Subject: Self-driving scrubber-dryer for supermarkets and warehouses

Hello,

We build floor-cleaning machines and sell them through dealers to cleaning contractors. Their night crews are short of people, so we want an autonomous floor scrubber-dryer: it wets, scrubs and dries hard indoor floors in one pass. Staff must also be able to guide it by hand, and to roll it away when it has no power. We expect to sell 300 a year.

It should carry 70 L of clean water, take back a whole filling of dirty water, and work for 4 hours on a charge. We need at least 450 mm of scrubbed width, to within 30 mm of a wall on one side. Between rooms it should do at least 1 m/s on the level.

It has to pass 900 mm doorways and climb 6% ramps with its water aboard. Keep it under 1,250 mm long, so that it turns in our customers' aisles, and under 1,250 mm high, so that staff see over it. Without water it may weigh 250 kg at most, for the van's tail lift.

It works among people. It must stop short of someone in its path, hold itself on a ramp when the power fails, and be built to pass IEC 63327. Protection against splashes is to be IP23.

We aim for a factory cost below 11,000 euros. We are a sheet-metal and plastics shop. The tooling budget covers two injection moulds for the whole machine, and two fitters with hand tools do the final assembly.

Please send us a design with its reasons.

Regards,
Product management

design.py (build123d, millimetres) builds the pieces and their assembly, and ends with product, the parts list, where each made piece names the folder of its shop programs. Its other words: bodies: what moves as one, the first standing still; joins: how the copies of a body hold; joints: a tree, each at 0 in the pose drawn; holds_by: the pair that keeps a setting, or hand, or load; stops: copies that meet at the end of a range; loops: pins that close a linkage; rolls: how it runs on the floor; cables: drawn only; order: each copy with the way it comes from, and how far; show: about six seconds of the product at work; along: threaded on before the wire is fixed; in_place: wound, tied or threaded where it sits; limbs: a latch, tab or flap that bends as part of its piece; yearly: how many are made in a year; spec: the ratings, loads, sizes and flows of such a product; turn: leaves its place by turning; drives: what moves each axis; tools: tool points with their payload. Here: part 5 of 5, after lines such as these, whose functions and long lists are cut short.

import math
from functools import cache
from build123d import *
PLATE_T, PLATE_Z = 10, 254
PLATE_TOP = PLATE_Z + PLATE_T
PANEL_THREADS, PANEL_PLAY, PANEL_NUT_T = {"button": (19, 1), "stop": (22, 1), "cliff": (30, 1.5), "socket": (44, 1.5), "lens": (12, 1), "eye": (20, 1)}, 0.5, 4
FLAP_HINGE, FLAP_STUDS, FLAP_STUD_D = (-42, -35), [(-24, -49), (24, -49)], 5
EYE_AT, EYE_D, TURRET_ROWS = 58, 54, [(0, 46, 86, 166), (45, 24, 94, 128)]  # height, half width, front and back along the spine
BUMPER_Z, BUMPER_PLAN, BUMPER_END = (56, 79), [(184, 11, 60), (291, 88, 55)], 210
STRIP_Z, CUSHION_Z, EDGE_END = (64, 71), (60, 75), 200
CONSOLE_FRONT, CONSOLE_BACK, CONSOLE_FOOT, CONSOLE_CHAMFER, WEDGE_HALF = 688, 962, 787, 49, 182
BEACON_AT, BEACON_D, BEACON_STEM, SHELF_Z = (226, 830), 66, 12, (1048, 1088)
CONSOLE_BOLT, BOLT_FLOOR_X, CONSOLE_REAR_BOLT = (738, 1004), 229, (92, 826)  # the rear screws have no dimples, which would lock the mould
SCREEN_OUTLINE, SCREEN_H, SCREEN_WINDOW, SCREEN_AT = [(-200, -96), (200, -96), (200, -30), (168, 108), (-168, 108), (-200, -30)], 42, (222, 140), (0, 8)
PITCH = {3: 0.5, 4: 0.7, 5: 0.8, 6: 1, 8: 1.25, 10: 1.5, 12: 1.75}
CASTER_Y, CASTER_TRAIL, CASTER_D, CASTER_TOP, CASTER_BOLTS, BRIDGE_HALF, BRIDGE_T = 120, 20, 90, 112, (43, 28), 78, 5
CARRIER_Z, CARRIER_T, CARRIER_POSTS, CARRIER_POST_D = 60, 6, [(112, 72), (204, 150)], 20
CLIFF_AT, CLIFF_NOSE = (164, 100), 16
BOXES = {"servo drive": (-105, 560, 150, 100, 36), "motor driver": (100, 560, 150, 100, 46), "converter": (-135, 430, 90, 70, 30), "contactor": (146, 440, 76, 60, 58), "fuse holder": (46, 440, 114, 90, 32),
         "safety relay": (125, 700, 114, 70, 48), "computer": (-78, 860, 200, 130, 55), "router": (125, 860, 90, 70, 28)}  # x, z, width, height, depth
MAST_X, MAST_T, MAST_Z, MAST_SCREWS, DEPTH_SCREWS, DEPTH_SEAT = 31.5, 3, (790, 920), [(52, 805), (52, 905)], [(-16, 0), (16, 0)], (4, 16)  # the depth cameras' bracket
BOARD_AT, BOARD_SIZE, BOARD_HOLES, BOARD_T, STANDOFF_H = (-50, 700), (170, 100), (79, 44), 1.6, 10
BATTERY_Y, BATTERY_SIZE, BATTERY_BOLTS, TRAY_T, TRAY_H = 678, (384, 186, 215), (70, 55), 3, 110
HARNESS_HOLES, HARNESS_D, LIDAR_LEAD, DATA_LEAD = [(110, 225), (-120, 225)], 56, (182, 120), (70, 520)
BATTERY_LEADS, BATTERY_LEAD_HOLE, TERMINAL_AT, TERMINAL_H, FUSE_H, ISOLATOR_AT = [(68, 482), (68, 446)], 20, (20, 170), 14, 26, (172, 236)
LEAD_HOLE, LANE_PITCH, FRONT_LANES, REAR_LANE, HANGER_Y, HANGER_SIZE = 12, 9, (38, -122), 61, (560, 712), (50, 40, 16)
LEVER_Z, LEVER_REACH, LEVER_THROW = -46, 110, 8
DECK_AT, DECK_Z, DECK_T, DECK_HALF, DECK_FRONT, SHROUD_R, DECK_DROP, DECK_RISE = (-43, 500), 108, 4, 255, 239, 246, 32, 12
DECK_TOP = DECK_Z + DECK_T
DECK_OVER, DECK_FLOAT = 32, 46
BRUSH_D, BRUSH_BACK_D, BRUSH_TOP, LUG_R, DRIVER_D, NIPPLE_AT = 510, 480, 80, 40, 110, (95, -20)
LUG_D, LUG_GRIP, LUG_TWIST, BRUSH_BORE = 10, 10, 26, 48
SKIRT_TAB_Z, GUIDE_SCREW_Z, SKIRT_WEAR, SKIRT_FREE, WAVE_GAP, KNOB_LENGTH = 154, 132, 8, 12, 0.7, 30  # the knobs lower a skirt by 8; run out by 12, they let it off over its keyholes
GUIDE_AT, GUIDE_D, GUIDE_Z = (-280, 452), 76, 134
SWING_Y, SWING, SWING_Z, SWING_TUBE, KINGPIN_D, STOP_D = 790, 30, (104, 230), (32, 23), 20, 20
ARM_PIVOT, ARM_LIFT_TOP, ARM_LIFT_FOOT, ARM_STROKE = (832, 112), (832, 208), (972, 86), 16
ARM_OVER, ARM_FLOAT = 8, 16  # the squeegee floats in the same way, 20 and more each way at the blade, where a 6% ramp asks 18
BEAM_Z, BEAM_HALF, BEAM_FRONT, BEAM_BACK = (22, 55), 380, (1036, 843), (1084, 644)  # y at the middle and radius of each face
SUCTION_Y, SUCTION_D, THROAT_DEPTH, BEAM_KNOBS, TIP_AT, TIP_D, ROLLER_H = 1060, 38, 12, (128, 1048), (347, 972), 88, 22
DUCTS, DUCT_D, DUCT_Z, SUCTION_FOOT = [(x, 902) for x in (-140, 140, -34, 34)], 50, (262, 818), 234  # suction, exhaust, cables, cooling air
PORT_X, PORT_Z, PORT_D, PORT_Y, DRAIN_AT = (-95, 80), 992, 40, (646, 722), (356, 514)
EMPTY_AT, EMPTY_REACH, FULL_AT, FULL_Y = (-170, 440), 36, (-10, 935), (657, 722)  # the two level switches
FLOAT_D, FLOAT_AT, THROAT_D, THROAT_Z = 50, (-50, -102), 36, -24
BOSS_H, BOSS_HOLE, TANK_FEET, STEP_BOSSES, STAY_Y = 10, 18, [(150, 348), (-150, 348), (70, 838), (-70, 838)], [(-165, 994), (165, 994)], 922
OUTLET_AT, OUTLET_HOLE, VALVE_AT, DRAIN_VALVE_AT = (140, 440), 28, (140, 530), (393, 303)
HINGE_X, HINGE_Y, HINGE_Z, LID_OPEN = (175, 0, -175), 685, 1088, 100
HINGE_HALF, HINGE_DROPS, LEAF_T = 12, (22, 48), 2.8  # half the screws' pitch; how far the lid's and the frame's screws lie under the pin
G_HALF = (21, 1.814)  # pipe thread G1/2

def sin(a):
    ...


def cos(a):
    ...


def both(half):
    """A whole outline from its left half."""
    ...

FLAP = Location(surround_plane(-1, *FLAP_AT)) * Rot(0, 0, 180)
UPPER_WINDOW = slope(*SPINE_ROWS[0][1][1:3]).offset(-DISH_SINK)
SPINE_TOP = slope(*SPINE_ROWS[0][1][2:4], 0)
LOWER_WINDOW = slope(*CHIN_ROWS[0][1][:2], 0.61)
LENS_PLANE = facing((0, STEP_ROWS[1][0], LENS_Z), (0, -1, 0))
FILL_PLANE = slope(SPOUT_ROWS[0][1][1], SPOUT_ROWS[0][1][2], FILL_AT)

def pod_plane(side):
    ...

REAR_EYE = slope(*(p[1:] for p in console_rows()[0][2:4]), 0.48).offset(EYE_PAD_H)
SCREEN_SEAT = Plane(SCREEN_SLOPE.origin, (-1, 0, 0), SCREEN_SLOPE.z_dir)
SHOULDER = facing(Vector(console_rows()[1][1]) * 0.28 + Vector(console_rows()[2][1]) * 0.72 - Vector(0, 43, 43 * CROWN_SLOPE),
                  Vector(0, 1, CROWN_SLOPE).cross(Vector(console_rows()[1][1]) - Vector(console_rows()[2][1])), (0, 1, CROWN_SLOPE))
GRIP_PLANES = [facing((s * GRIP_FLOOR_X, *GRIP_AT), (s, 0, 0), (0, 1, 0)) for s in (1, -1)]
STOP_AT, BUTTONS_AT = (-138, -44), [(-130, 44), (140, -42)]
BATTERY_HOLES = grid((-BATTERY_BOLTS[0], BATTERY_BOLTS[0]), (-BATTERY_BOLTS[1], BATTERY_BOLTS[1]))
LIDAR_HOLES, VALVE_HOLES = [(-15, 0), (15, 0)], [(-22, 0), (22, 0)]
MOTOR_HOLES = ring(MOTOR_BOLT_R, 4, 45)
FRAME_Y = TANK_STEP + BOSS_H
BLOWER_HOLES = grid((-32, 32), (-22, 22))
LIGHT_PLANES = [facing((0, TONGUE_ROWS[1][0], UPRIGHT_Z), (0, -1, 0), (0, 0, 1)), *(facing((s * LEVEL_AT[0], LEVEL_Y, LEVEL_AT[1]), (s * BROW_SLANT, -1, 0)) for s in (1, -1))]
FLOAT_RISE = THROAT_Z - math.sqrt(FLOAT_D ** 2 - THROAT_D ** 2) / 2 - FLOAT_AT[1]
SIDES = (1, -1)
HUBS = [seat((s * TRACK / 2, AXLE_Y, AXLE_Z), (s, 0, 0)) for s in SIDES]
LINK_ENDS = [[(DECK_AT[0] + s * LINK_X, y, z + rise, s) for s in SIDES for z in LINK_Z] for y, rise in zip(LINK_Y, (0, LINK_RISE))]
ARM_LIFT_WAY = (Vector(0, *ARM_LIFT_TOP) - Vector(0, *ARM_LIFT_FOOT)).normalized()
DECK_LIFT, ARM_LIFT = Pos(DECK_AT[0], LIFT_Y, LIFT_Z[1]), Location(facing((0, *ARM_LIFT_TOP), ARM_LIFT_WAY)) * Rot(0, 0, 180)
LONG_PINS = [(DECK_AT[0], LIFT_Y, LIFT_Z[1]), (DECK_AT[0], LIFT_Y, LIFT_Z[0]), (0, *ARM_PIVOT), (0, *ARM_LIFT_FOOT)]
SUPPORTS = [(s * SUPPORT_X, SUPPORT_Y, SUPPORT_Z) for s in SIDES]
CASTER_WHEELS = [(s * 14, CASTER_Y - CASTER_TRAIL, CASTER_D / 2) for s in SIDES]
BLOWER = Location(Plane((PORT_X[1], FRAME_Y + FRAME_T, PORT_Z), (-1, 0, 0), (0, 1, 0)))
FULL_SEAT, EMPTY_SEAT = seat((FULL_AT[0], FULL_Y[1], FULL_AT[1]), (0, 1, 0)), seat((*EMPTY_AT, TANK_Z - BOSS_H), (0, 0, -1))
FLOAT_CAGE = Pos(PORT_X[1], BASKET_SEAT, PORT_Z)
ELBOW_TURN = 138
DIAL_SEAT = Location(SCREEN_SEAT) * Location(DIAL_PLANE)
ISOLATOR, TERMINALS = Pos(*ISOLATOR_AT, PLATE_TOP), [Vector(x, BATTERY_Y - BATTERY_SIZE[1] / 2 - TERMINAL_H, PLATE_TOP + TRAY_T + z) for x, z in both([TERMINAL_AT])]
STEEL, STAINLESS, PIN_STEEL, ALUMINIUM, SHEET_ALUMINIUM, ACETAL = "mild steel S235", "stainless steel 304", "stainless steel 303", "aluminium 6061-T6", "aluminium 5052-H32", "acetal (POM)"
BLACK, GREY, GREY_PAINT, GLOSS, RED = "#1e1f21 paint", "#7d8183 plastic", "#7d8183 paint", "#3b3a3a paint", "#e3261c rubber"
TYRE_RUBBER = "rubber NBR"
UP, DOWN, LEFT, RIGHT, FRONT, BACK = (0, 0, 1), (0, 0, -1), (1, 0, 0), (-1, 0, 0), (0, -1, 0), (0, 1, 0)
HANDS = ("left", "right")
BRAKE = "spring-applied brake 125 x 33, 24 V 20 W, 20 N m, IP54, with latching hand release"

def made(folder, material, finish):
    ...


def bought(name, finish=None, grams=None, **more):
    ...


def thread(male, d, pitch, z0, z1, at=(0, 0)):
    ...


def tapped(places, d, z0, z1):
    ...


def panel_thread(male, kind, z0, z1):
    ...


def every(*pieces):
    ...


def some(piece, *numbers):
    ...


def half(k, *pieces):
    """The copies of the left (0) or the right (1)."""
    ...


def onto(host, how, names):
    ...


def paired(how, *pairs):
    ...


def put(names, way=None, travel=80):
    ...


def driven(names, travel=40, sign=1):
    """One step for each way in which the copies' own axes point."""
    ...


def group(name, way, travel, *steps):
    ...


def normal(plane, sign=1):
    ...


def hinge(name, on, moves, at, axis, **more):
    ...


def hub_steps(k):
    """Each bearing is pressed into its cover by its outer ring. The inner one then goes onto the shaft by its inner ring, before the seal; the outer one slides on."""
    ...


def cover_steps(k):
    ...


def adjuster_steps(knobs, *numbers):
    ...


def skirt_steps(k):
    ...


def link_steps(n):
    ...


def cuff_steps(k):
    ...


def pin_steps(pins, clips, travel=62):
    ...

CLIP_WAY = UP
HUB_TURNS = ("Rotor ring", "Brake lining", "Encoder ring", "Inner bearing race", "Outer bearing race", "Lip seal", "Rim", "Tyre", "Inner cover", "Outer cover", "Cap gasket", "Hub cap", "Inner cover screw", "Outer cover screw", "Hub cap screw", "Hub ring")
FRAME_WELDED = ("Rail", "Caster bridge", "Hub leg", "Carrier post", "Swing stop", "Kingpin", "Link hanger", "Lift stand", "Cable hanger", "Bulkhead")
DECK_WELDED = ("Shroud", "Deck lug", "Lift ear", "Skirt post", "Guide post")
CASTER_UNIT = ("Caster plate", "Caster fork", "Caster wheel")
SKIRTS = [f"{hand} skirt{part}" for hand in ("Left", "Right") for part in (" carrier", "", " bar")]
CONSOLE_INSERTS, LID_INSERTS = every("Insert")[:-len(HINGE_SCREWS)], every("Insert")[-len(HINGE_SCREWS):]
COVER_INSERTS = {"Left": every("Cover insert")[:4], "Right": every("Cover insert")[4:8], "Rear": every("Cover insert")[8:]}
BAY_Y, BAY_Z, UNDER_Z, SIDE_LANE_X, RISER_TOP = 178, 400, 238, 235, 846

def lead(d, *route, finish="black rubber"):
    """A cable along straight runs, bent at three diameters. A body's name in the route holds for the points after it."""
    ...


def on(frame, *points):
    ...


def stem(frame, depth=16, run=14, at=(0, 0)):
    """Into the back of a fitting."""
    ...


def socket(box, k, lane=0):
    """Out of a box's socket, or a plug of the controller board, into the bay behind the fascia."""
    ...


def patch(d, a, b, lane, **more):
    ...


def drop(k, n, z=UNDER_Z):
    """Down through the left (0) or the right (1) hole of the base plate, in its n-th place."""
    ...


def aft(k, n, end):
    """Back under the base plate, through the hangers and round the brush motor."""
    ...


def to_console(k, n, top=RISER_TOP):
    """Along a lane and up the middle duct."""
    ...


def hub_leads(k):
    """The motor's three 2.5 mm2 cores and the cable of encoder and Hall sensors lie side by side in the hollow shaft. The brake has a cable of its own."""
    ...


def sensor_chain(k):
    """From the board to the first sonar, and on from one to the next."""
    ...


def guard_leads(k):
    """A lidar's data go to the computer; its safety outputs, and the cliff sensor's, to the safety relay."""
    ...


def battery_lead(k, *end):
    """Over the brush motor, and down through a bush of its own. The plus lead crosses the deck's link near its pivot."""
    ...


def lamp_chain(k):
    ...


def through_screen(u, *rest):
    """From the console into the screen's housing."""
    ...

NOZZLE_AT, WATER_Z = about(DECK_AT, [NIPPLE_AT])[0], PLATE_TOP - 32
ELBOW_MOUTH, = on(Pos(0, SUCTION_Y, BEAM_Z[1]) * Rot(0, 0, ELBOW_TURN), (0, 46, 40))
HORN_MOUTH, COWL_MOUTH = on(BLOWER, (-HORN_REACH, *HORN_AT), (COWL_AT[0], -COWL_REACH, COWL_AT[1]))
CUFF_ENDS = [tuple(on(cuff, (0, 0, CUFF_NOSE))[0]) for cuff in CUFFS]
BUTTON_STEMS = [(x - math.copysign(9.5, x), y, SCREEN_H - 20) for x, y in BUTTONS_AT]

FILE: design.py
# Rails
#   25.6 V, 120 Ah battery, 125 A fuse on its plus terminal: 25 mm2 leads through the isolator to the fuse block; 29.2 V 30 A comes in from the charging socket.
#     1500 W is the sum of the ratings. Over the 4 h the pack gives a mean of 770 W: brush 330 (14 N m), blower 300 at its quiet setting, wheels and brakes 80, electronics 60.
#   25.6 V switched, 130 A at the peak: the 150 A contactor feeds the servo drive (2 x 15 A, 30 A peak) and the motor driver (2 x 40 A, 2 x 8 A).
#     Each has a red lead from the contactor and a black one back to the fuse block's minus bar: 16 mm2 for the servo drive, 25 mm2 for the motor driver.
#   25.6 V, 2 A branch: the key switch feeds the safety relay, the cliff sensors on its cables, and the converter's remote-on input.
#   12 V, 10 A from the converter: computer 3 A, controller board 2.5 A, router 0.4 A.
# Safety relay
#   In: both channels of the stop button, both lidars' safety outputs, both cliff sensors, the bumper's strip, the charging socket's pilot and the contactor's mirror contact.
#   With both tanks full the brakes stop 1.2 m/s in 0.63 m, and the lidars' field reaches 0.9 m. The bumper's 14 mm serve the 0.15 m/s at which it creeps close to things.
#   The lower depth camera watches the floor beyond the stopping distance; the cliff sensors back it up at creeping speed.
#   The key's sprung position lets it back off a pressed bumper at that speed. Without power, a lever on each brake frees its wheel.
# Drivers and inputs
#   Servo drive: each hub's motor, encoder and brake, on a cable each.
#   Motor driver: brush motor 28 A, blower 25 A, deck actuator 3 A and squeegee actuator 1.5 A with their end switches.
#   Computer, with power on the same cables: two lidars, two depth cameras, front and panoramic camera, three pod cameras, touchscreen with the speed dial, router.
#   Controller board: sonars on two RS-485 chains, the switches for clean tank empty and recovery tank full, grips, buttons, water valve, beacon, light bars, lamps.
#   CAN runs from the computer through the board, the servo drive and the motor driver to the battery's management board.
CABLES = [
    battery_lead(0, (126, ISOLATOR_AT[1], PLATE_TOP + 30), (ISOLATOR_AT[0] - 22, ISOLATOR_AT[1], PLATE_TOP + 30)), battery_lead(1, drop(1, 8)[0], *socket("fuse holder", 0)[::-1]),
    lead(11, *on(ISOLATOR, (0, 0, 42), (0, 0, 80)), *socket("fuse holder", 1)[::-1], finish="red rubber"),
    lead(4, *socket("motor driver", 3, 6), *drop(0, 16, 226), (DATA_LEAD[0] - 20, 330, 244), (DATA_LEAD[0] - 20, DATA_LEAD[1], 238), (*DATA_LEAD, 238), (*DATA_LEAD, 400), (DATA_LEAD[0], BATTERY_Y - BATTERY_SIZE[1] / 2, 400)),
    lead(10, *stem(FLAP, 26, 50, (0, -4))[::-1], *socket("fuse holder", 2, 4)[::-1]), lead(3, *stem(FLAP, 26, 40, (0, 10))[::-1], *socket("safety relay", 6, 3)[::-1], finish="yellow rubber"),
    patch(3, ("safety relay", 7), ("servo drive", 14), 2, finish="yellow rubber"), patch(3, ("servo drive", 1), ("motor driver", 2), 8, finish="yellow rubber"),
    patch(12, ("fuse holder", 5), ("contactor", 3), 0, finish="red rubber"), patch(6, ("fuse holder", 3), ("converter", 3), 5), patch(5, ("fuse holder", 4), ("safety relay", 0), 2),
    patch(10, ("contactor", 0), ("servo drive", 7), 3, finish="red rubber"), patch(12, ("contactor", 2), ("motor driver", 7), 1, finish="red rubber"), patch(4, ("contactor", 1), ("safety relay", 5), 4),
    patch(10, ("fuse holder", 6), ("servo drive", 13), -1), patch(12, ("fuse holder", 7), ("motor driver", 8), -1),
    patch(5, ("converter", 0), ("computer", 0), 0), patch(5, ("converter", 1), ("board", "supply"), 1), patch(4, ("converter", 2), ("router", 0), 6),
    lead(5, *socket("computer", 9), (14, BAY_Y, MAST_Z[0] - 35), (92, BAY_Y, MAST_Z[0] - 35), *socket("router", 1)[::-1], finish="blue rubber"),
    patch(4, ("computer", 1), ("board", "computer"), 1), patch(4, ("board", "drives"), ("servo drive", 6), 1),
    patch(4, ("servo drive", 0), ("motor driver", 0), 7), patch(3, ("board", "relay"), ("safety relay", 1), 1), patch(3, ("safety relay", 3), ("converter", 3), 8),
    *hub_leads(0), *hub_leads(1),
    lead(10, *socket("motor driver", 5, 2), *drop(0, 7, 232), (50, 270, 226), "deck", (DECK_AT[0], 350, 170), (DECK_AT[0], DECK_AT[1] - 60, 170)),
    lead(6, *socket("motor driver", 1, 4), "deck actuator", *on(DECK_LIFT, (0, -100, -80), (0, -57.5, -80))),
    lead(6, *socket("motor driver", 4, 5), *aft(0, 5, 820), "squeegee actuator", *on(ARM_LIFT, (-60, -29, -80), (-13.5, -29, -80))),
    lead(4, *socket("board", "valve", 2), *drop(0, 11), (95, 330, UNDER_Z), (95, VALVE_AT[1], UNDER_Z), (VALVE_AT[0] - 15, VALVE_AT[1], UNDER_Z)),
    lead(3, *socket("safety relay", 4, 4), *drop(0, 12, 150), (SIDE_LANE_X, BUMPER_END + 12, CARRIER_Z + 3), (280, BUMPER_END + 12, CARRIER_Z + 3), (284, EDGE_END + 4, CARRIER_Z + 3), (286, EDGE_END, STRIP_Z[0] + 2)),
    *sensor_chain(0), *sensor_chain(1), *lamp_chain(0), *lamp_chain(1),
    lead(3, *socket("board", "level", 3), *drop(1, 5), (FRONT_LANES[1] - 18, 310, UNDER_Z), (FRONT_LANES[1] - 18, EMPTY_AT[1], UNDER_Z), *stem(EMPTY_SEAT * Rot(180, 0, 0), 10, 16)),
    lead(3, *socket("board", "full", 7), *to_console(1, 4, FULL_AT[1]), *stem(FULL_SEAT * Rot(180, 0, 0), 10, 40)),
    *guard_leads(0), *guard_leads(1),
    lead(4, *socket("computer", 7, 1), *stem(UPPER_WINDOW, DEPTH_SEAT[1], 30, (-33, 0))), lead(4, *socket("computer", 7, 2), *stem(LOWER_WINDOW, DEPTH_SEAT[1], 30, (-33, 0))),
    lead(4, *socket("computer", 6, 2), *stem(LENS_PLANE, run=30)), lead(4, *socket("computer", 5, 0), *stem(SPINE_TOP, run=50, at=(0, EYE_AT))),
    lead(3, *socket("board", "lights", 6), *stem(LIGHT_PLANES[0], 7.5, 20, (90, 0))),
    *(lead(3, *stem(LIGHT_PLANES[0], 7.5, 26, (100 - 20 * k, 0))[::-1], *stem(plane, 7.5, 20)) for k, plane in enumerate(LIGHT_PLANES[1:])),
    lead(9, *socket("motor driver", 6, 3), *to_console(0, 0, 900), *on(BLOWER, (0, 0, 222), (0, 0, 176))),
    lead(4, *socket("safety relay", 2, 5), *to_console(0, 1), *through_screen(-12, (STOP_AT[0] + 40, STOP_AT[1], 10), (STOP_AT[0] + 11, STOP_AT[1], 18)), finish="yellow rubber"),
    lead(4, *socket("safety relay", 3, 6), *to_console(0, 2, CONSOLE_REAR_BOLT[1]), (0, CONSOLE_BACK - 24, CONSOLE_REAR_BOLT[1])),
    lead(7, *socket("computer", 3, 2), *to_console(1, 0), *on(SCREEN_SEAT, (0, -30, -50), (0, -30, SCREEN_H - 22))),
    lead(5, *socket("computer", 4, 3), *to_console(1, 1), *stem(REAR_EYE, 18, 20)),
    *(lead(5, *stem(REAR_EYE, 18, 16, (side * 6, 0))[::-1], (side * 200, 872, 850), *stem(pod_plane(side), 18, 16)) for side in SIDES),
    lead(4, *socket("board", "beacon", 3), *to_console(1, 2), (120, 910, 930), (170, 868, 990), (*BEACON_AT, 1030), (*BEACON_AT, SHELF_Z[1] - 14)),
    lead(4, *socket("board", "console", 5), *to_console(1, 3), (-60, 935, 930), *stem(GRIP_PLANES[1], at=(4, 0))),
    lead(4, *stem(GRIP_PLANES[1], at=(-4, 0))[::-1], (-130, 940, 1010), (130, 940, 1010), *stem(GRIP_PLANES[0], at=(-4, 0))),
    lead(3, *stem(GRIP_PLANES[0], at=(4, 0))[::-1], *through_screen(-7, (-116, BUTTONS_AT[0][1], 10), BUTTON_STEMS[0])),
    lead(3, *on(SCREEN_SEAT, BUTTON_STEMS[0], (-120, 20, 10), (120, BUTTONS_AT[1][1], 10), BUTTON_STEMS[1])),
    lead(3, *on(SCREEN_SEAT, (SCREEN_WINDOW[0] / 2 - 0.5, 50, SCREEN_H - 20)), *stem(DIAL_SEAT)),
    # clean water: strainer, valve, brush; dirty water: squeegee, suction duct, recovery tank; exhaust: blower, left duct
    # the blower's cooling air comes up a duct of its own and leaves by the console's 4 mm seam, 4800 mm2
    # the squeegee's hose is a wire-wound stretch hose that lies in a bow; the cuffs at blower and port pipe, and the water hoses' clamps, are not drawn
    lead(14, (OUTLET_AT[0], OUTLET_AT[1] + 44, WATER_Z), (VALVE_AT[0], VALVE_AT[1] - 34, WATER_Z), finish="clear"),
    lead(14, (VALVE_AT[0], VALVE_AT[1] + 34, WATER_Z), (VALVE_AT[0], 620, WATER_Z), (NOZZLE_AT[0] - 10, 620, 186), "deck", (*NOZZLE_AT, 186), (*NOZZLE_AT, DECK_TOP + 26), finish="clear"),
    *({"d": DUCT_D - 6, "finish": "black rubber", "through": ends} for ends in (
        [["squeegee", tuple(ELBOW_MOUTH), (-sin(ELBOW_TURN), cos(ELBOW_TURN), 0)], ["frame", (-128, 1000, 112), RIGHT], ["frame", (-176, 946, 150), (0, -0.8, 0.6)], ["frame", CUFF_ENDS[0], UP]],
        [["frame", CUFF_ENDS[1], UP], ["frame", (PORT_X[0], PORT_Y[1], PORT_Z), FRONT]],
        [["frame", tuple(HORN_MOUTH), LEFT], ["frame", (214, 830, 945), BACK], ["frame", CUFF_ENDS[2], DOWN]],
        [["frame", CUFF_ENDS[3], UP], ["frame", tuple(COWL_MOUTH), UP]])),
]

product = {
    "name": "Autonomous floor scrubber-dryer",
    "yearly": 300,
    "pieces": {
        "Base plate": made("base_plate", STEEL, BLACK),
        "Rail": made("rail", STEEL, BLACK),
        "Caster bridge": made("caster_bridge", STEEL, BLACK),
        "Hub leg": made("hub_leg", STEEL, BLACK),
        "Hub saddle": made("hub_saddle", STEEL, BLACK),
        "Carrier post": made("carrier_post", STEEL, BLACK),
        "Swing stop": made("swing_stop", STEEL, BLACK),
        "Kingpin": made("kingpin", STEEL, BLACK),
        "Link hanger": made("link_hanger", STEEL, BLACK),
        "Lift stand": made("lift_stand", STEEL, BLACK),
        "Cable hanger": made("cable_hanger", STEEL, BLACK),
        "Harness grommet": bought("cable bush 56 x 51", "black rubber", 8, material="rubber EPDM"),
        "Lead grommet": bought("cable bush 12 x 7", "black rubber", 1, material="rubber EPDM"),
        "Battery grommet": bought("cable bush 20 x 11", "black rubber", 3, material="rubber EPDM"),
        "Isolator": bought("battery isolator switch 48 V 150 A, M22", "red plastic", 140, threads=panel_thread(True, "stop", 0, -PLATE_T - 8)),
        "Isolator nut": bought("panel nut M22x1", "black plastic", 2, threads=panel_thread(False, "stop", 0, PANEL_NUT_T)),
        "Hub shaft": made("hub_shaft", "steel C45", "steel"),
        "Stator": bought("frameless outer-rotor servo motor 144 x 28 with Hall sensors, 24 V 200 W, 16 N m", "copper", 2100),
        "Rotor ring": bought("frameless outer-rotor servo motor 144 x 28 with Hall sensors, 24 V 200 W, 16 N m", "steel", 550),
        "Brake": bought(BRAKE, "blackened steel", 1900),
        "Brake lining": bought(BRAKE, "dark grey plastic", 120),
        "Brake lever": bought(BRAKE, "zinc steel", 110),
        "Encoder": bought("magnetic ring encoder reader 5 V 0.2 W, 4096 counts", "green plastic", 35),
        "Encoder ring": bought("multipole magnet ring 58 x 40 x 3", "dark grey plastic", 18),
        "Inner bearing cone": bought("BEARING 6005"),
        "Inner bearing race": bought("BEARING 6005"),
        "Outer bearing cone": bought("BEARING 6003"),
        "Outer bearing race": bought("BEARING 6003"),
        "Wave spring": bought("bearing preload wave spring 17.3 x 22, 1.8 high when free, 60 N at 1", "blackened steel", 1, material="spring steel"),
        "Lip seal": bought("radial shaft seal 25 x 37 x 6.5 NBR", "black rubber", 7, material="rubber NBR"),
        "Rim": made("rim", ALUMINIUM, "aluminium"),
        "Tyre": made("tyre", TYRE_RUBBER, "#3c3e40 rubber"),
        "Inner cover": made("inner_cover", ALUMINIUM, "aluminium"),
        "Outer cover": made("outer_cover", ALUMINIUM, "aluminium"),
        "Hub cap": made("hub_cap", SHEET_ALUMINIUM, "aluminium"),
        "Cap gasket": made("cap_gasket", "rubber NBR", "black rubber"),
        "Hub ring": bought("ORING 141x1.5"),
        "Slot bush": bought("oval cable bush 13.5 x 19 x 9", "black rubber", 1, material="rubber EPDM"),
        "Shaft grommet": bought("two-hole cable seal 14 x 10", "black rubber", 1, material="rubber EPDM"),
        "Inner cover screw": bought("ISO7380 M4x14"),
        "Outer cover screw": bought("ISO7380 M4x14"),
        "Hub cap screw": bought("ISO7380 M4x10"),
        "Axle clamp": made("axle_clamp", STEEL, "zinc steel"),
        "Clamp bolt": bought("ISO4762 M8x40"),
        "Caster plate": bought("twin-wheel swivel caster 90 mm, 150 kg", "zinc steel", 450),
        "Caster fork": bought("twin-wheel swivel caster 90 mm, 150 kg", "blackened steel", 500),
        "Caster wheel": bought("twin-wheel swivel caster 90 mm, 150 kg", "#2a2b2d rubber", 260),
        "Caster bolt": bought("ISO4762 M8x20"),
        "Caster nut": bought("ISO7040 M8"),
        "Battery tray": made("battery_tray", STEEL, BLACK),
        "Battery": bought("LiFePO4 battery 25.6 V 120 Ah with BMS protection, thermistor and CAN", "black paint", 30000, threads=[*tapped(BATTERY_HOLES, 8, 0, 14), {
            **thread(False, 8, PITCH[8], 0, 0), "from": [TERMINAL_AT[0], -BATTERY_SIZE[1] / 2 - TERMINAL_H, TERMINAL_AT[1]], "to": [TERMINAL_AT[0], -BATTERY_SIZE[1] / 2, TERMINAL_AT[1]]}]),
        "Terminal fuse": bought("battery terminal fuse 58 V 125 A, M8", "red plastic", 45, threads=[thread(True, 8, PITCH[8], 0, -12)]),
        "Battery bolt": bought("ISO4762 M8x25"),
        "Bulkhead": made("bulkhead", STEEL, BLACK),
        "Servo drive": bought("two-channel servo drive 24 V, 2 x 15 A, 30 A peak, with brake outputs and safe torque off, CANopen", "aluminium", 600),
        "Motor driver": bought("four-channel motor driver 24 V, 2 x 40 A and 2 x 8 A, with enable input, CANopen", "aluminium", 750),
        "Converter": bought("DC converter 24 V to 12 V 10 A", "aluminium", 300),
        "Contactor": bought("contactor 24 V 150 A with precharge and mirror contact", "black plastic", 380),
        "Fuse holder": bought("fuse block 150 A with minus bar and branch fuses", "black plastic", 220),
        "Safety relay": bought("programmable two-channel safety relay 24 V 4 W, 8 inputs, with contactor monitoring", "yellow plastic", 320),
        "Computer": bought("fanless navigation computer with IMU, 12 V 35 W", "black paint", 1800),
        "Router": bought("4G and Wi-Fi router 12 V 4 W", "black plastic", 200),
        "Box screw": bought("ISO7380 M4x10"),
        "Standoff": bought("hexagon spacer M3 x 10, male and female", "brass", 2, threads=[*tapped([(0, 0)], 3, STANDOFF_H - 7, STANDOFF_H), thread(True, 3, PITCH[3], 0, -6)]),
        "Controller board": made("controller_board", "FR4", "green plastic"),
        "Board screw": bought("ISO7380 M3x6"),
        "Lidar": bought("2D safety lidar 12 V 3 W, 270 degrees, with two safety outputs", "black plastic", 190, threads=tapped(LIDAR_HOLES, 4, 0, 8)),
        "Lidar screw": bought("ISO4762 M4x16"),
        "Nose cover": made("nose_cover", "ABS", GREY),
        "Nose block": made("nose_block", "ABS", "black plastic"),
        "Washer": bought("ISO7089 M6"),
        "Nose screw": bought("ISO4762 M6x25"),
        "Sonar pair": bought("ultrasonic sensor, sender and receiver, 12 V 0.2 W, IP67", "#55585a plastic", 22),
        "Rear sonar": bought("ultrasonic sensor 12 V 0.2 W, IP67", GREY, 20),
        "Corner lamp": bought("LED marker lamp 12 V 1 W", "white plastic", 14),
        "Left cover": made("left_cover", "ABS", GREY),
        "Right cover": made("right_cover", "ABS", GREY),
        "Rear cover": made("rear_cover", "ABS", GREY),
        "Cover insert": bought("flanged press-in nut M4", "brass", 2, threads=tapped([(0, 0)], 4, -3, 3)),
        "Cover screw": bought("ISO7380 M4x16"),
        "Bumper carrier": made("bumper_carrier", STEEL, BLACK),
        "Bumper cushion": bought("self-adhesive foam cord 20 x 15", "#2a2b2d rubber", 30, material="foam"),
        "Switch strip": bought("safety edge switch strip 4 x 7, 24 V", "black rubber", 30, material="rubber EPDM"),
        "Bumper": made("bumper", "rubber EPDM", "#3a3b3d rubber"),
        "Cliff sensor": bought("time-of-flight cliff sensor M30, 10 to 30 V 0.3 W, with switching output", "black plastic", 40, threads=panel_thread(True, "cliff", CARRIER_T, -CLIFF_NOSE)),
        "Cliff nut": bought("panel nut M30x1.5", "black plastic", 4, threads=panel_thread(False, "cliff", 0, PANEL_NUT_T)),
        "Carrier screw": bought("ISO7380 M8x20"),
        "Slot post": made("slot_post", ALUMINIUM, "black paint"),
        "Post screw": bought("ISO4762 M6x70"),
        "Surround": made("surround", "ABS", GREY),
        "Left foot block": made("left_foot_block", "ABS", "black plastic"),
        "Right foot block": made("right_foot_block", "ABS", "black plastic"),
        "Foot insert": bought("INSERT M6x12"),
        "Peg block": made("peg_block", "PA12", "black plastic"),
        "Fascia": made("fascia", "PC-ABS", GLOSS),
        "Sensor housing": made("sensor_housing", "PC-ABS", GLOSS),
        "Turret": made("turret", "PA12", GLOSS),
        "Eye camera": bought("panoramic camera 12 V 2 W", "black plastic", 110, threads=panel_thread(True, "eye", 0, -16)),
        "Eye nut": bought("panel nut M20x1", "black plastic", 2, threads=panel_thread(False, "eye", 0, PANEL_NUT_T)),
        "Camera bracket": made("camera_bracket", STEEL, BLACK),
        "Bracket screw": bought("ISO7380 M4x10"),
        "Depth screw": bought("ISO7380 M3x8"),
        "Depth camera": bought("depth camera 5 V 2.5 W, USB", "black plastic", 75, threads=tapped(DEPTH_SCREWS, 3, -DEPTH_SEAT[1], 7 - DEPTH_SEAT[1])),
        "Front camera": bought("colour camera 5 V 1 W, USB", "black plastic", 12, threads=panel_thread(True, "lens", 0, -16)),
        "Lens nut": bought("panel nut M12x1", "black plastic", 1, threads=panel_thread(False, "lens", 0, PANEL_NUT_T)),
        "Upright lens": made("upright_lens", "acrylic", "white plastic"),
        "Level lens": made("level_lens", "acrylic", "white plastic"),

        "Upright lamp": bought("LED strip 12 V 2 W", "white plastic", 8),
        "Level lamp": bought("LED strip 12 V 1 W", "white plastic", 3),
        "Charge socket": bought("two-pole charging socket 29.2 V 50 A with pilot contact", "black plastic", 60, threads=panel_thread(True, "socket", 0, -26)),
        "Socket nut": bought("panel nut M44x1.5", "black plastic", 6, threads=panel_thread(False, "socket", 0, PANEL_NUT_T)),
        "Charge flap": made("charge_flap", "rubber EPDM", "#3a3b3d rubber"),
        "Tank": made("tank", "HDPE", GREY),
        "Recovery tank": made("recovery_tank", "HDPE", GREY),
        "Battery well": made("battery_well", "HDPE", GREY),
        "Duct": made("duct", "HDPE", "black plastic"),
        "Suction duct": made("suction_duct", "HDPE", "black plastic"),
        "Hose cuff": bought("hose cuff 50 mm for 38 mm hose", "black rubber", 25, material="rubber EPDM"),
        "Cuff clamp": bought("worm hose clamp 50 to 70, 9 wide", "stainless steel", 18),
        "Switch sleeve": bought("HDPE weld-in sleeve G1/2, 65 long", "black plastic", 22, material="HDPE", threads=[thread(False, *G_HALF, -18, 0)]),
        "Full switch": bought("capacitive level switch G1/2, 85 long, 5 V", "black plastic", 45, material="PP", threads=[thread(True, *G_HALF, 0, -14)]),
        "Empty switch": bought("capacitive level switch G1/2, 36 long, 5 V", "black plastic", 35, material="PP", threads=[thread(True, *G_HALF, 0, -14)]),
        "Port pipe": made("port_pipe", "HDPE", "black plastic"),
        "Drain pipe": made("drain_pipe", "HDPE", "black plastic"),
        "Tank boss": bought("HDPE spin-weld boss with M8 insert", "black plastic", 18, material="HDPE", threads=tapped([(0, 0)], 8, -8, BOSS_H)),
        "Tank port": bought("HDPE spin-weld fitting G1/2", "black plastic", 14, material="HDPE", threads=[thread(False, *G_HALF, -12, BOSS_H)]),
        "Drain valve": bought("ball valve G1/2", "black plastic", 70, material="PP", threads=[thread(True, *G_HALF, 0, -10)]),
        "Level tube": bought("sight hose 16 x 460 with push-in elbows", "clear", 90, material="PVC"),
        "Level grommet": bought("tank grommet 14 x 10", "black rubber", 1, material="rubber EPDM"),
        "Drain hose": bought("drain hose 32 mm with cuff and cap", "black rubber", 380, material="rubber EPDM"),
        "Hose clamp": bought("spring band hose clamp 42 x 12, DIN 3021", "zinc steel", 22),
        "Hose clip": bought("weld-on pipe clip 42 mm", GREY, 20, material="HDPE"),
        "Level clip": bought("weld-on pipe hook 16 mm", "black plastic", 6, material="HDPE"),
        "Fill cap": made("fill_cap", "rubber EPDM", "#1f8fd0 rubber"),
        "Basket": made("basket", STAINLESS, "stainless steel"),
        "Basket grommet": bought("pipe grommet 40 x 46", "black rubber", 20, material="rubber EPDM"),
        "Float cage": bought("float shut-off with cage and filter", "black plastic", 95, material="PP"),
        "Float": bought("float shut-off with cage and filter", "white plastic", 30, material="PP"),
        "Pipe sleeve": bought("pipe sleeve 40 x 45 x 18", "black rubber", 8, material="rubber EPDM"),
        "Edge seal": bought("push-on edge seal, EPDM foam", "black rubber", 90, material="rubber EPDM"),
        "Tank bolt": bought("ISO4762 M8x25"),
        "Strainer": bought("water filter with tap G1/2", "black plastic", 140, material="PP", threads=[thread(True, *G_HALF, 0, 10)]),
        "Solenoid valve": bought("solenoid water valve 12 V 8 W", "black plastic", 160, material="PP"),
        "Valve screw": bought("ISO7380 M4x8", "stainless steel"),
        "Console frame": made("console_frame", STEEL, "zinc steel"),
        "Blower": bought("two-stage bypass vacuum blower 24 V 500 W with cooling fan and inlet cowl", "blackened steel", 2600, threads=tapped(BLOWER_HOLES, 5, 0, 10)),
        "Blower screw": bought("ISO7380 M5x14"),
        "Frame bolt": bought("ISO4762 M8x20"),
        "Console stay": made("console_stay", STEEL, "zinc steel"),
        "Stay bolt": bought("ISO7380 M8x20"),
        "Console": made("console", "HDPE", GREY),
        "Console pad": bought("self-adhesive rubber washer 6.6 x 20 x 4", "black rubber", 1, material="rubber EPDM"),
        "Console washer": bought("fender washer 6.4 x 18 x 1.6", "blackened steel", 3),
        "Console screw": bought("ISO7380 M6x16", "blackened steel"),
        "Insert": bought("HDPE spin-weld plug 14 x 12 with M4 insert", GREY, 3, material="HDPE", threads=tapped([(0, 0)], 4, -10, 0)),
        "Pod camera": bought("time-of-flight camera 12 V 3 W, IP65", "black plastic", 90),
        "Camera screw": bought("ISO7380 M4x8"),
        "Grip switch": bought("hand-guiding paddle switch 5 V, IP65", "black plastic", 35, threads=panel_thread(True, "button", 0, -16)),
        "Power switch": bought("key switch 19 mm, 24 V 3 A: off, on and a sprung third position", "black plastic", 30, threads=panel_thread(True, "button", 0, -14)),
        "Beacon shelf": made("beacon_shelf", "PA12", GREY_PAINT),
        "Shelf screw": bought("TAPPING 4.2x13"),
        "Beacon": bought("amber LED beacon 12 V 3 W", "#e8901c plastic", 110),
        "Screen housing": made("screen_housing", "ABS", "#303234 plastic"),
        "Screen post": made("screen_post", "ABS", "black plastic"),
        "Screen screw": bought("ISO4762 M4x45", "blackened steel"),
        "Touchscreen": bought("10.1 inch touchscreen 12 V 8 W, IP65", "#45484a paint", 620),
        "Stop button": bought("emergency stop button 22 mm, two channels, 24 V", "red plastic", 55, threads=panel_thread(True, "stop", 0, -14)),
        "Stop nut": bought("panel nut M22x1", "black plastic", 2, threads=panel_thread(False, "stop", 0, PANEL_NUT_T)),
        "Speed dial": bought("rotary encoder with detents and knob, 5 V, IP65", "stainless steel", 40, threads=panel_thread(True, "lens", 0, -16)),
        "Dial nut": bought("panel nut M12x1", "black plastic", 1, threads=panel_thread(False, "lens", 0, PANEL_NUT_T)),
        "Button": bought("push button 19 mm, 24 V, IP65", "stainless steel", 20, threads=panel_thread(True, "button", 0, -14)),
        "Switch nut": bought("panel nut M19x1", "black plastic", 2, threads=panel_thread(False, "button", 0, PANEL_NUT_T)),
        "Lid": made("lid", "HDPE", GREY),
        "Fixed leaf": bought("torque butt hinge 40 wide, 3 N m, with M5 bosses and a stop at 100 degrees", "#7d8183 paint", 60, threads=[{**thread(False, 5, PITCH[5], 0, 0), "from": [u, FRAME_Y - HINGE_Y, -HINGE_DROPS[1]], "to": [u, 0.1, -HINGE_DROPS[1]]} for u in (-HINGE_HALF, HINGE_HALF)]),
        "Lid leaf": bought("torque butt hinge 40 wide, 3 N m, with M5 bosses and a stop at 100 degrees", "#7d8183 paint", 35),
        "Hinge screw": bought("ISO10642 M4x10", "stainless steel"),
        "Hinge bolt": bought("ISO7380 M5x14", "stainless steel"),
        "Deck plate": made("deck_plate", STEEL, BLACK),
        "Shroud": made("shroud", STEEL, BLACK),
        "Deck lug": made("deck_lug", STEEL, BLACK),
        "Lift ear": made("lift_ear", STEEL, BLACK),
        "Skirt post": made("skirt_post", STEEL, BLACK),
        "Guide post": made("guide_post", STEEL, BLACK),
        "Brush motor": bought("DC gear motor 24 V 550 W, 18:1, 170 rpm", "black paint", 10500, threads=tapped(MOTOR_HOLES, 8, DECK_TOP, DECK_TOP + 15)),
        "Brush shaft": bought("DC gear motor 24 V 550 W, 18:1, 170 rpm", "steel", 300, threads=tapped([(0, 0)], 8, BRUSH_TOP + 0.5, BRUSH_TOP + 20)),
        "Motor bolt": bought("ISO4762 M8x16", "stainless steel"),
        "Brush hub": made("brush_hub", ALUMINIUM, "aluminium"),
        "Brush coupling": made("brush_coupling", "rubber NBR", "black rubber"),
        "Brush driver": made("brush_driver", ALUMINIUM, "aluminium"),
        "End washer": bought("fender washer 8.4 x 30 x 2", "zinc steel", 10),
        "End screw": bought("ISO4762 M8x16", "stainless steel"),
        "Brush": bought("20 inch disc brush, polypropylene bristles, three-lug centre with spring clip", "#26282a plastic", 2600, material="PP"),
        "Brush lug": bought("shoulder screw ISO 7379 10 x 10, M8", "stainless steel", 19, threads=[thread(True, 8, 1.25, 0, -13)]),
        "Nozzle": bought("hose tail M12 x 1", "brass", 22, threads=[thread(True, 12, 1, 0, -14)]),
        "Left skirt carrier": made("left_skirt_carrier", STEEL, BLACK),
        "Left skirt": made("left_skirt", "rubber NR", RED),
        "Left skirt bar": made("left_skirt_bar", STEEL, "#3a3b3d paint"),
        "Right skirt carrier": made("right_skirt_carrier", STEEL, BLACK),
        "Right skirt": made("right_skirt", "rubber NR", RED),
        "Right skirt bar": made("right_skirt_bar", STEEL, "#3a3b3d paint"),
        "Skirt screw": bought("ISO7380 M5x16", "blackened steel"),
        "Skirt nut": bought("ISO7040 M5"),
        "Guide screw": bought("shoulder screw DIN 923 M5 x 4", "stainless steel", 4, threads=[thread(True, 5, PITCH[5], 0, -7)]),
        "Skirt knob": bought("stainless star knob M6 x 30", "stainless steel", 55, threads=[thread(True, 6, 1, 0, -KNOB_LENGTH)]),
        "Knob washer": bought("DIN137 M6"),  # its friction keeps the knob's setting
        "Knob nut": bought("ISO7040 M6"),
        "Front skirt": made("front_skirt", "rubber NR", RED),
        "Front skirt bar": made("front_skirt_bar", STEEL, "#3a3b3d paint"),
        "Front skirt screw": bought("ISO7380 M5x12", "blackened steel"),
        "Guide roller": made("guide_roller", ACETAL, "#77797b plastic"),
        "Roller bolt": bought("shoulder screw ISO 7379 10 x 25, M8", "stainless steel", 28, threads=[thread(True, 8, 1.25, 0, -13)]),
        "Deck link": made("deck_link", STEEL, BLACK),
        "Link bush": bought("polymer flanged bush 12 x 14 x 9", "#c9b84a plastic", 1, material="acetal (POM)"),
        "Link bolt": bought("shoulder screw ISO 7379 12 x 10, M10", "blackened steel", 31, threads=[thread(True, 10, 1.5, 0, -16)]),
        "Deck actuator": bought("linear actuator 24 V 60 W, 1000 N, self-locking, with end switches and feedback", "aluminium", 1100),
        "Deck actuator rod": bought("linear actuator 24 V 60 W, 1000 N, self-locking, with end switches and feedback", "aluminium", 250),
        "Long pin": made("long_pin", PIN_STEEL, "stainless steel"),
        "Pin clip": bought("DIN6799 8"),
        "Swing tube": made("swing_tube", STEEL, "zinc steel"),
        "Yoke plate": made("yoke_plate", STEEL, "zinc steel"),
        "Yoke web": made("yoke_web", STEEL, "zinc steel"),
        "Swing bush": bought("polymer flanged bush 20 x 23 x 22", "#c9b84a plastic", 4, material="acetal (POM)"),
        "Arm plate": made("arm_plate", STEEL, "zinc steel"),
        "Carrier plate": made("carrier_plate", STEEL, "zinc steel"),
        "Squeegee actuator": bought("linear actuator 24 V 25 W, 500 N, self-locking, with end switches", "aluminium", 600),
        "Squeegee actuator rod": bought("linear actuator 24 V 25 W, 500 N, self-locking, with end switches", "aluminium", 150),
        "Yoke pin": made("yoke_pin", PIN_STEEL, "stainless steel"),
        "Beam": made("beam", ALUMINIUM, "aluminium"),
        "Front blade": made("front_blade", "rubber NR", RED),
        "Rear blade": made("rear_blade", "rubber NR", RED),
        "Front band": made("front_band", STAINLESS, "stainless steel"),
        "Rear band": made("rear_band", STAINLESS, "stainless steel"),
        "Band screw": bought("ISO7380 M5x12", "stainless steel"),
        "Beam knob": bought("star knob M6 x 20", "black plastic", 19, threads=[thread(True, 6, 1, 0, -20)]),
        "Suction elbow": bought("elbow cuff for 38 mm suction hose", "black rubber", 70, material="rubber EPDM"),
        "Tip roller": made("tip_roller", ACETAL, "#6a6c6e plastic"),
        "Support bracket": made("support_bracket", STAINLESS, "stainless steel"),
        "Support screw": bought("ISO7380 M5x12", "stainless steel"),
        "Support dowel": bought("ISO2338 5x35", "stainless steel"),
        "Support fork": made("support_fork", ALUMINIUM, "aluminium"),
        "Support knob": bought("star knob M6 x 30", "black plastic", 20, threads=[thread(True, 6, 1, 0, -KNOB_LENGTH)]),
        "Support wheel": made("support_wheel", ACETAL, "#6a6c6e plastic"),
        "Wheel pin": made("wheel_pin", PIN_STEEL, "stainless steel"),
    },
    "bodies": {
        "frame": every("Base plate"),
        "float": every("Float"),
        **{f"{hand} wheel": half(k, *HUB_TURNS) for k, hand in enumerate(HANDS)},
        "caster": every("Caster fork"),
        **{f"{hand} {piece.lower()}": half(k, piece) for piece in ("Brake lever", "Caster wheel", "Tip roller", "Support wheel") for k, hand in enumerate(HANDS)},
        **{f"link {n}": [*some("Deck link", n), *some("Link bush", n, n + 4)] for n in (1, 2, 3, 4)},
        "deck": [*every("Deck plate", *DECK_WELDED, "Brush motor", "Motor bolt", "Nozzle", *SKIRTS, "Skirt screw", "Skirt nut", "Guide screw", "Skirt knob", "Front skirt", "Front skirt bar", "Front skirt screw"),
                 "Roller bolt-1", "Long pin-2", "Pin clip-2", *half(1, "Link bolt"), *some("Knob washer", 1, 2, 3, 4), *some("Knob nut", 1, 2, 3, 4)],
        "brush": [*every("Brush shaft", "Brush hub", "Brush coupling", "Brush driver", "Brush", "Brush lug"), "End washer-1", "End screw-1"],
        "guide roller": every("Guide roller"),
        "deck actuator": every("Deck actuator"),
        "deck rod": every("Deck actuator rod"),
        "yoke": [*every("Swing tube", "Yoke plate", "Yoke web", "Swing bush", "Yoke pin"), "Pin clip-5"],
        "squeegee": [*every("Arm plate", "Carrier plate", "Beam", "Front blade", "Rear blade", "Front band", "Rear band", "Band screw", "Beam knob", "Suction elbow", "Support bracket", "Support screw", "Support dowel",
                            "Support fork", "Support knob", "Wheel pin"), *some("Roller bolt", 2, 3), *some("Long pin", 3, 4), *some("Pin clip", 3, 4, 6, 7), *some("Knob washer", 5, 6), *some("Knob nut", 5, 6)],
        "squeegee actuator": every("Squeegee actuator"),
        "squeegee rod": every("Squeegee actuator rod"),
        "lid": [*every("Lid", "Lid leaf", "Hinge screw"), *LID_INSERTS],
    },
    "joins": [
        # steel is MIG welded; polyethylene is hot-air or spin welded; rubber plugs, grommets and cuffs are squeezed in by hand
        *onto("Base plate-1", "weld", every(*FRAME_WELDED)), *onto("Deck plate-1", "weld", every(*DECK_WELDED)), *([f"Hub leg-{n + k}", f"Hub saddle-{n}", "weld"] for n in (1, 2) for k in (0, 2)),
        *onto("Swing tube-1", "weld", every("Yoke plate", "Yoke web")), *onto("Yoke web-1", "weld", every("Yoke plate")), *onto("Carrier plate-1", "weld", every("Arm plate")),
        *onto("Tank-1", "weld", [*every("Recovery tank", "Battery well", "Duct", "Suction duct", "Drain pipe", "Tank port", "Hose clip", "Level clip"), *some("Tank boss", 1, 2, 3, 4, 7, 8)]),
        *onto("Recovery tank-1", "weld", [*every("Port pipe", "Drain pipe", "Switch sleeve"), *some("Tank boss", 5, 6)]),
        *paired("press", ("Stator", "Hub shaft"), ("Inner bearing cone", "Hub shaft"), ("Inner bearing race", "Inner cover"),
                ("Outer bearing race", "Outer cover"), ("Lip seal", "Inner cover")),
        *paired("glue", ("Rotor ring", "Rim"), ("Tyre", "Rim"), ("Encoder", "Hub shaft"), ("Encoder ring", "Outer cover"), ("Upright lamp", "Upright lens"), ("Level lamp", "Level lens")),
        *onto("Nose cover-1", "glue", [*every("Nose block"), *some("Sonar pair", *range(1, 7)), *some("Corner lamp", 1, 2)]),
        *onto("Left cover-1", "glue", [*some("Sonar pair", 7, 8), "Corner lamp-3"]), *onto("Right cover-1", "glue", ["Sonar pair-9", "Corner lamp-4"]), *onto("Rear cover-1", "glue", every("Rear sonar")),
        *(join for name, inserts in COVER_INSERTS.items() for join in onto(f"{name} cover-1", "press", inserts)),
        *onto("Bumper carrier-1", "glue", every("Bumper", "Bumper cushion")), ["Switch strip-1", "Bumper cushion-1", "glue"],
        *onto("Surround-1", "glue", every("Fascia", "Left foot block", "Right foot block", "Peg block")), ["Foot insert-1", "Left foot block-1", "press"], ["Foot insert-2", "Right foot block-1", "press"],
        *onto("Fascia-1", "glue", every("Sensor housing", "Upright lens", "Level lens")), ["Turret-1", "Sensor housing-1", "glue"],
        ["Charge flap-1", "Surround-1", "press"],
        *onto("Tank-1", "press", every("Level grommet", "Fill cap")), *onto("Level tube-1", "press", every("Level grommet")), ["Drain hose-1", "Drain pipe-1", "press"], ["Hose clamp-1", "Drain hose-1", "clamp"],
        *([cuff, duct, "press"] for cuff, duct in zip(every("Hose cuff"), [*2 * every("Suction duct"), *some("Duct", 1, 3)])), *paired("clamp", ("Cuff clamp", "Hose cuff")),
        *onto("Basket grommet-1", "press", ["Basket-1", "Port pipe-1"]), *onto("Pipe sleeve-1", "press", ["Float cage-1", "Port pipe-2"]), *onto("Pipe sleeve-2", "press", ["Blower-1", "Port pipe-2"]),
        ["Edge seal-1", "Recovery tank-1", "press"],
        *onto("Console-1", "weld", CONSOLE_INSERTS), *onto("Lid-1", "weld", LID_INSERTS), ["Beacon-1", "Beacon shelf-1", "glue"],
        *([pad, host, "glue"] for pad, host in zip(every("Console pad"), [*2 * every("Console frame"), *every("Console stay")])),
        *onto("Screen housing-1", "glue", every("Screen post", "Touchscreen")),
        *([f"Link bush-{n + k}", f"Deck link-{n}", "press"] for n in (1, 2, 3, 4) for k in (0, 4)), *onto("Swing tube-1", "press", every("Swing bush")), ["Suction elbow-1", "Beam-1", "press"],
        *onto("Base plate-1", "press", every("Harness grommet", "Lead grommet", "Battery grommet")), *paired("press", ("Shaft grommet", "Hub shaft"), ("Slot bush", "Hub shaft")),
        *onto("Brush coupling-1", "glue", every("Brush hub", "Brush driver")), *paired("press", ("Support dowel", "Support fork")),
        ["Brush-1", "Brush lug-1", "clamp"],
    ],
    "joints": [
        *(hinge(f"{hand} wheel", "frame", f"{hand} wheel", hub.position, LEFT) for hand, hub in zip(HANDS, HUBS)),
        *(hinge(f"{hand} brake release", "frame", f"{hand} brake lever", on(hub, (0, 0, LEVER_Z))[0], (UP, DOWN)[k], range=[0, LEVER_THROW], holds_by=half(k, "Brake", "Brake lever"))
          for k, (hand, hub) in enumerate(zip(HANDS, HUBS))),
        hinge("caster swivel", "frame", "caster", (0, CASTER_Y, CASTER_TOP - 10), UP),
        *(hinge(f"{hand} caster wheel", "caster", f"{hand} caster wheel", at, LEFT) for hand, at in zip(HANDS, CASTER_WHEELS)),
        *(hinge(f"link {n}", "frame", f"link {n}", end[:3], LEFT) for n, end in enumerate(LINK_ENDS[0], 1)),
        hinge("deck level", "link 1", "deck", LINK_ENDS[1][0][:3], LEFT),
        hinge("deck actuator", "frame", "deck actuator", LONG_PINS[0], LEFT),
        {"name": "deck lift", "type": "slide", "on": "deck actuator", "moves": "deck rod", "at": LONG_PINS[1], "axis": UP, "range": [-DECK_DROP - DECK_OVER, DECK_RISE]},
        hinge("brush", "deck", "brush", (*DECK_AT, DECK_Z), UP),
        hinge("guide roller", "deck", "guide roller", (*GUIDE_AT, GUIDE_Z), UP),
        hinge("squeegee swing", "frame", "yoke", (0, SWING_Y, SWING_Z[0]), UP, range=[-SWING, SWING]),
        hinge("squeegee arm", "yoke", "squeegee", LONG_PINS[2], LEFT),
        hinge("squeegee actuator", "yoke", "squeegee actuator", (0, *ARM_LIFT_TOP), LEFT),
        {"name": "squeegee lift", "type": "slide", "on": "squeegee actuator", "moves": "squeegee rod", "at": LONG_PINS[3], "axis": tuple(ARM_LIFT_WAY), "range": [-ARM_OVER, ARM_STROKE]},
        *(hinge(f"{hand} tip roller", "squeegee", f"{hand} tip roller", (*at, BEAM_Z[1]), UP) for hand, at in zip(HANDS, both([TIP_AT]))),
        *(hinge(f"{hand} support wheel", "squeegee", f"{hand} support wheel", at, LEFT) for hand, at in zip(HANDS, SUPPORTS)),
        hinge("lid", "frame", "lid", (0, HINGE_Y, HINGE_Z), RIGHT, range=[0, LID_OPEN], holds_by=["Fixed leaf-1", "Lid leaf-1"]),
        {"name": "float", "type": "slide", "on": "frame", "moves": "float", "at": tuple(on(FLOAT_CAGE, (0, *FLOAT_AT))[0]), "axis": UP, "range": [0, FLOAT_RISE], "holds_by": "load"},
    ],
    # the actuators' rods run in short slots, so deck and squeegee float on the floor; the last 32 and 8 of the rods' travel are taken up there
    "loops": [
        *({"between": [f"link {n}", "deck"], "at": LINK_ENDS[1][n - 1][:3], "axis": LEFT} for n in (2, 3, 4)),
        {"between": ["deck rod", "deck"], "at": LONG_PINS[1], "axis": LEFT},
        {"between": ["squeegee rod", "squeegee"], "at": LONG_PINS[3], "axis": LEFT},
    ],
    "limbs": [{"name": "charge flap", "of": "Charge flap-1", "box": [[-50, sum(FLAP_HINGE) / 2, -8], [50, 57, 6]], "at": tuple(on(FLAP, (0, sum(FLAP_HINGE) / 2, 5))[0]), "axis": tuple(Plane(FLAP).x_dir), "range": [0, 100]}],
    "stops": [
        {"joint": "squeegee swing", "at": SWING, "between": ["Yoke plate-1", "Swing stop-1"]}, {"joint": "squeegee swing", "at": -SWING, "between": ["Yoke plate-2", "Swing stop-2"]},
        {"joint": "lid", "at": 0, "between": ["Lid-1", "Edge seal-1"]}, {"joint": "lid", "at": LID_OPEN, "between": ["Lid leaf-1", "Fixed leaf-1"]},
        *({"joint": "float", "at": at, "between": every("Float", "Float cage")} for at in (0, FLOAT_RISE)),
    ],
    # each brake holds 20 N m; the 6% slope asks 10.3 of it with both tanks full
    # the actuators have no brake: their screws lock themselves
    "drives": [
        *({"joint": f"{hand} wheel", "by": half(k, "Stator", "Rotor ring"), "rated": 16, "peak": 30, "speed": 725, "brake": True} for k, hand in enumerate(HANDS)),
        {"joint": "brush", "by": every("Brush motor", "Brush shaft"), "rated": 25, "peak": 45, "speed": 1020},
        {"joint": "deck lift", "by": every("Deck actuator", "Deck actuator rod"), "rated": 1000, "peak": 1200, "speed": 12, "brake": True},
        {"joint": "squeegee lift", "by": every("Squeegee actuator", "Squeegee actuator rod"), "rated": 500, "peak": 600, "speed": 8, "brake": True},
    ],
    "tools": [{"on": "Tank-1", "at": [0, 640, 620], "payload_kg": 70}],
    "rolls": {"along": FRONT, "wheels": [[f"{hand} {joint}", f"{piece}-{k + 1}"] for joint, piece in (("wheel", "Tyre"), ("caster wheel", "Caster wheel"), ("support wheel", "Support wheel")) for k, hand in enumerate(HANDS)]},
    "cables": CABLES,
    "order": [
        put(every("Base plate")), *(put(every(piece), UP if piece in ("Lift stand", "Bulkhead") else DOWN, 220) for piece in FRAME_WELDED), put(every("Hub saddle"), DOWN), *driven(every("Harness grommet", "Lead grommet", "Battery grommet"), 20),
        put(every("Isolator"), UP), *driven(every("Isolator nut")),
        *hub_steps(0), *hub_steps(1), put(every("Axle clamp"), DOWN), *driven(every("Clamp bolt"), 70),
        put(every(*CASTER_UNIT), DOWN), *driven(every("Caster bolt")), *driven(every("Caster nut"), 25),
        put(every("Battery tray"), UP), put(every("Battery"), UP, 130), *driven(every("Battery bolt")), *driven(every("Terminal fuse")),
        put(every("Deck actuator", "Deck actuator rod"), UP, 340), *pin_steps(["Long pin-1"], [1]), *(step for n in (1, 2, 3, 4) for step in link_steps(n)),
        put(every(*(name.capitalize() for name in BOXES)), FRONT), *driven(every("Box screw"), 70), put(every("Standoff"), FRONT), put(every("Controller board"), FRONT), *driven(every("Board screw")),
        *group("camera set", FRONT, 120, put(every("Camera bracket")), *driven(every("Depth camera"), 30), *driven(every("Depth screw"), 20)), *driven(every("Bracket screw")),
        *group("nose", FRONT, 340, put(every("Nose cover")), *driven(every("Nose block"), 40, -1), *driven([*some("Sonar pair", *range(1, 7)), *some("Corner lamp", 1, 2)])),
        *driven(every("Washer")), *driven(every("Nose screw")), put(every("Lidar"), UP), *driven(every("Lidar screw")), put(every("Slot post"), UP),
        *cover_steps(0), *cover_steps(1), *group("rear cover set", BACK, 60, put(every("Rear cover")), *driven(every("Rear sonar")), put(COVER_INSERTS["Rear"], UP, 20)), *driven(every("Cover screw")),
        *group("front", FRONT, 320,
               put(every("Surround")),
               *(step for k, hand in enumerate(HANDS) for step in group(f"{hand} foot", (RIGHT, LEFT)[k], 60, put(every(f"{hand.capitalize()} foot block")), put(half(k, "Foot insert"), DOWN))),
               put(every("Peg block"), DOWN),
               *group("fascia set", FRONT, 120, put(every("Fascia")), put(every("Upright lens"), FRONT), *driven(every("Level lens")), put(every("Upright lamp", "Level lamp"), BACK),
                      *group("sensor head", FRONT, 120, put(every("Sensor housing")), put(every("Front camera"), FRONT), put(every("Turret", "Eye camera"), normal(SPINE_TOP)), *driven(every("Lens nut", "Eye nut"), 20))),
               put(every("Charge socket"), normal(Plane(FLAP))), *driven(every("Socket nut")), put(every("Charge flap"), normal(Plane(FLAP)))),
        *driven(every("Post screw"), 90),
        *group("tanks", UP, 850,
               put(every("Tank")), put(every("Battery well"), DOWN, 260), put(every("Recovery tank"), UP, 580), put(every("Duct", "Suction duct"), UP, 580), put(every("Port pipe", "Switch sleeve"), BACK, 110),
               put(every("Drain pipe"), RIGHT, 140), put(every("Full switch"), BACK, 110), *(step for k in (2, 3, 4) for step in cuff_steps(k)),
               *driven(every("Tank boss", "Tank port")), put(every("Hose clip"), RIGHT), put(every("Drain valve"), RIGHT), put(every("Level grommet"), BACK), put(every("Level tube"), BACK), put(every("Level clip"), BACK),
               *group("drain set", RIGHT, 130, put(every("Drain hose")), put(every("Hose clamp"), LEFT, 30)),
               {"group": "float set", "steps": [put(every("Float cage", "Float")), put(["Pipe sleeve-1"], BACK, 30)]}, {"put": ["@float set"], "path": [[0, -46, 0], [0, 0, 220]]},
               {"group": "basket set", "steps": [put(every("Basket")), put(every("Basket grommet"), FRONT, 30)]}, {"put": ["@basket set"], "path": [[0, -48, 0], [30, 0, 0], [0, 0, 180]]},
               put(every("Fill cap"), normal(FILL_PLANE)),
               {"put": every("Edge seal"), "in_place": "threaded"}),  # pushed onto the rim bit by bit
        *driven(every("Tank bolt")), put(every("Strainer", "Empty switch"), DOWN), *cuff_steps(1), put(every("Solenoid valve"), DOWN), *driven(every("Valve screw")),
        *group("blower set", BACK, 80, put(every("Blower")), put(["Pipe sleeve-2"], FRONT, 30), put(every("Console frame"), FRONT), *driven(every("Blower screw"))), *driven(every("Frame bolt")),
        *group("lid set", UP, 80, put(every("Lid")), *driven(LID_INSERTS, 20), put(every("Fixed leaf", "Lid leaf"), BACK), *driven(every("Hinge screw"))), *driven(every("Hinge bolt")),
        put(every("Console stay"), UP), *driven(every("Stay bolt")), *driven(every("Console pad"), 20, -1),
        *group("console set", BACK, 320,
               put(every("Console")), *driven(CONSOLE_INSERTS, 20), *driven(every("Pod camera", "Grip switch")), *driven(every("Camera screw")), put(every("Power switch"), BACK),
               *driven(some("Switch nut", 1, 2, 3), 30),
               *group("beacon set", normal(SHOULDER), 60, put(every("Beacon shelf")), put(every("Beacon"), UP)), *driven(every("Shelf screw"), 30),
               *group("screen set", normal(SCREEN_SEAT), 60, put(every("Screen housing")), *driven(every("Screen post"), 60, -1), put(every("Touchscreen", "Stop button", "Button"), normal(SCREEN_SEAT)),
                      *driven([*every("Stop nut"), *some("Switch nut", 4, 5)]), put(every("Speed dial"), normal(Plane(DIAL_SEAT)), 30), *driven(every("Dial nut"), 16)),
               *driven(every("Screen screw"), 60)),
        *driven(every("Console washer")), *driven(every("Console screw")),
        *group("swing arm", DOWN, 160,
               put(every("Swing tube")), put(["Yoke plate-1"], LEFT), put(["Yoke plate-2"], RIGHT), put(every("Yoke web"), FRONT), *driven(every("Swing bush"), 40, -1),
               put(every("Squeegee actuator", "Squeegee actuator rod"), BACK), *pin_steps(every("Yoke pin"), [5]),
               *group("arm set", DOWN, 90, put(every("Carrier plate")), put(every("Arm plate"), UP)), *pin_steps(some("Long pin", 3, 4), [3, 4])),
        put(["End washer-2"], DOWN), put(["End screw-2"], DOWN),
        *group("deck set", DOWN, 420,
               put(every("Deck plate")), *(put(every(piece), DOWN if piece == "Shroud" else UP) for piece in DECK_WELDED),
               put(every("Brush motor", "Brush shaft"), UP), *driven(every("Motor bolt")), put(every("Nozzle"), UP),
               *group("driver set", DOWN, 80, put(every("Brush hub")), put(every("Brush coupling"), UP), put(every("Brush driver"), UP)), put(["End washer-1"], DOWN), put(["End screw-1"], DOWN), *driven(every("Brush lug")),
               put(every("Guide roller"), UP), put(["Roller bolt-1"], UP), put(every("Front skirt"), FRONT), put(every("Front skirt bar"), FRONT), *driven(every("Front skirt screw")), *skirt_steps(0), *skirt_steps(1)),
        *driven(half(1, "Link bolt"), 30), {"put": ["Long pin-2"], "path": [[62, 0, 0], [0, -40, 0], [0, 0, -200]]}, put(["Pin clip-2"], CLIP_WAY, 20),
        {**put(every("Brush"), DOWN), "turn": {"at": (*DECK_AT, BRUSH_TOP), "axis": UP, "angle": LUG_TWIST}},
        *group("squeegee set", DOWN, 90,
               put(every("Beam")), put(every("Front blade"), FRONT), put(every("Front band"), FRONT), put(every("Rear blade"), BACK), put(every("Rear band"), BACK), *driven(every("Band screw")),
               put(every("Suction elbow"), UP), put(every("Tip roller"), UP), put(some("Roller bolt", 2, 3), UP),
               *(step for k, hand in enumerate(HANDS) for step in group(
                   f"{hand} support", UP, 100, put(half(k, "Support fork")), put(half(k, "Support wheel"), DOWN), *pin_steps(half(k, "Wheel pin"), [6 + k]), put(half(k, "Support dowel"), UP),
                   *group(f"{hand} adjuster", UP, 40, put(half(k, "Support bracket")), *adjuster_steps(half(k, "Support knob"), 5 + k)))),
               *driven(every("Support screw"))),
        *driven(every("Beam knob")),
        *group("bumper set", DOWN, 100, put(every("Bumper carrier")), put(every("Cliff sensor"), UP), *driven(every("Cliff nut"), 20), put(every("Bumper cushion"), UP), put(every("Switch strip"), UP),
               put(every("Bumper"), UP)), *driven(every("Carrier screw")),
    ],
    "show": [
        {"move": {"squeegee lift": ARM_STROKE, "deck lift": DECK_RISE}, "seconds": 0.8},
        {"light": True, "seconds": 0.3},
        {"move": {"squeegee lift": 0, "deck lift": -DECK_DROP, "brush": 360}, "seconds": 1.2},
        {"move": {"roll": 450, "caster swivel": 180, "brush": 1440, "squeegee swing": 12}, "seconds": 1.5, "steady": True},
        {"move": {"roll": 900, "brush": 2520, "squeegee swing": -12}, "seconds": 1.5, "steady": True},
        {"move": {"deck lift": 0, "squeegee swing": 0, "lid": 70}, "seconds": 1.2},
    ],
    "spec": {"size": [1120, 790, 1125], "grams": 227000, "volts": 25.6, "watts": 1500, "ip": 23, "run_hours": 4,
             "loads": [{"on": "Base plate-1", "newtons": 1400, "way": DOWN}, {"on": "Brush-1", "newtons": 275, "way": UP}],
             "flows": [{"of": "water", "bar": 0.07, "in": tuple(FILL_PLANE.offset(-30).origin), "out": (OUTLET_AT[0], OUTLET_AT[1] + 40, WATER_Z), "bore": 6},
                       {"of": "air", "bar": 0.12, "in": (PORT_X[0], PORT_Y[1] - 4, PORT_Z), "out": tuple(HORN_MOUTH - Vector(6, 0, 0)), "bore": 30,
                        "open": {"float": 0}, "shut": {"float": FLOAT_RISE}}]},
}
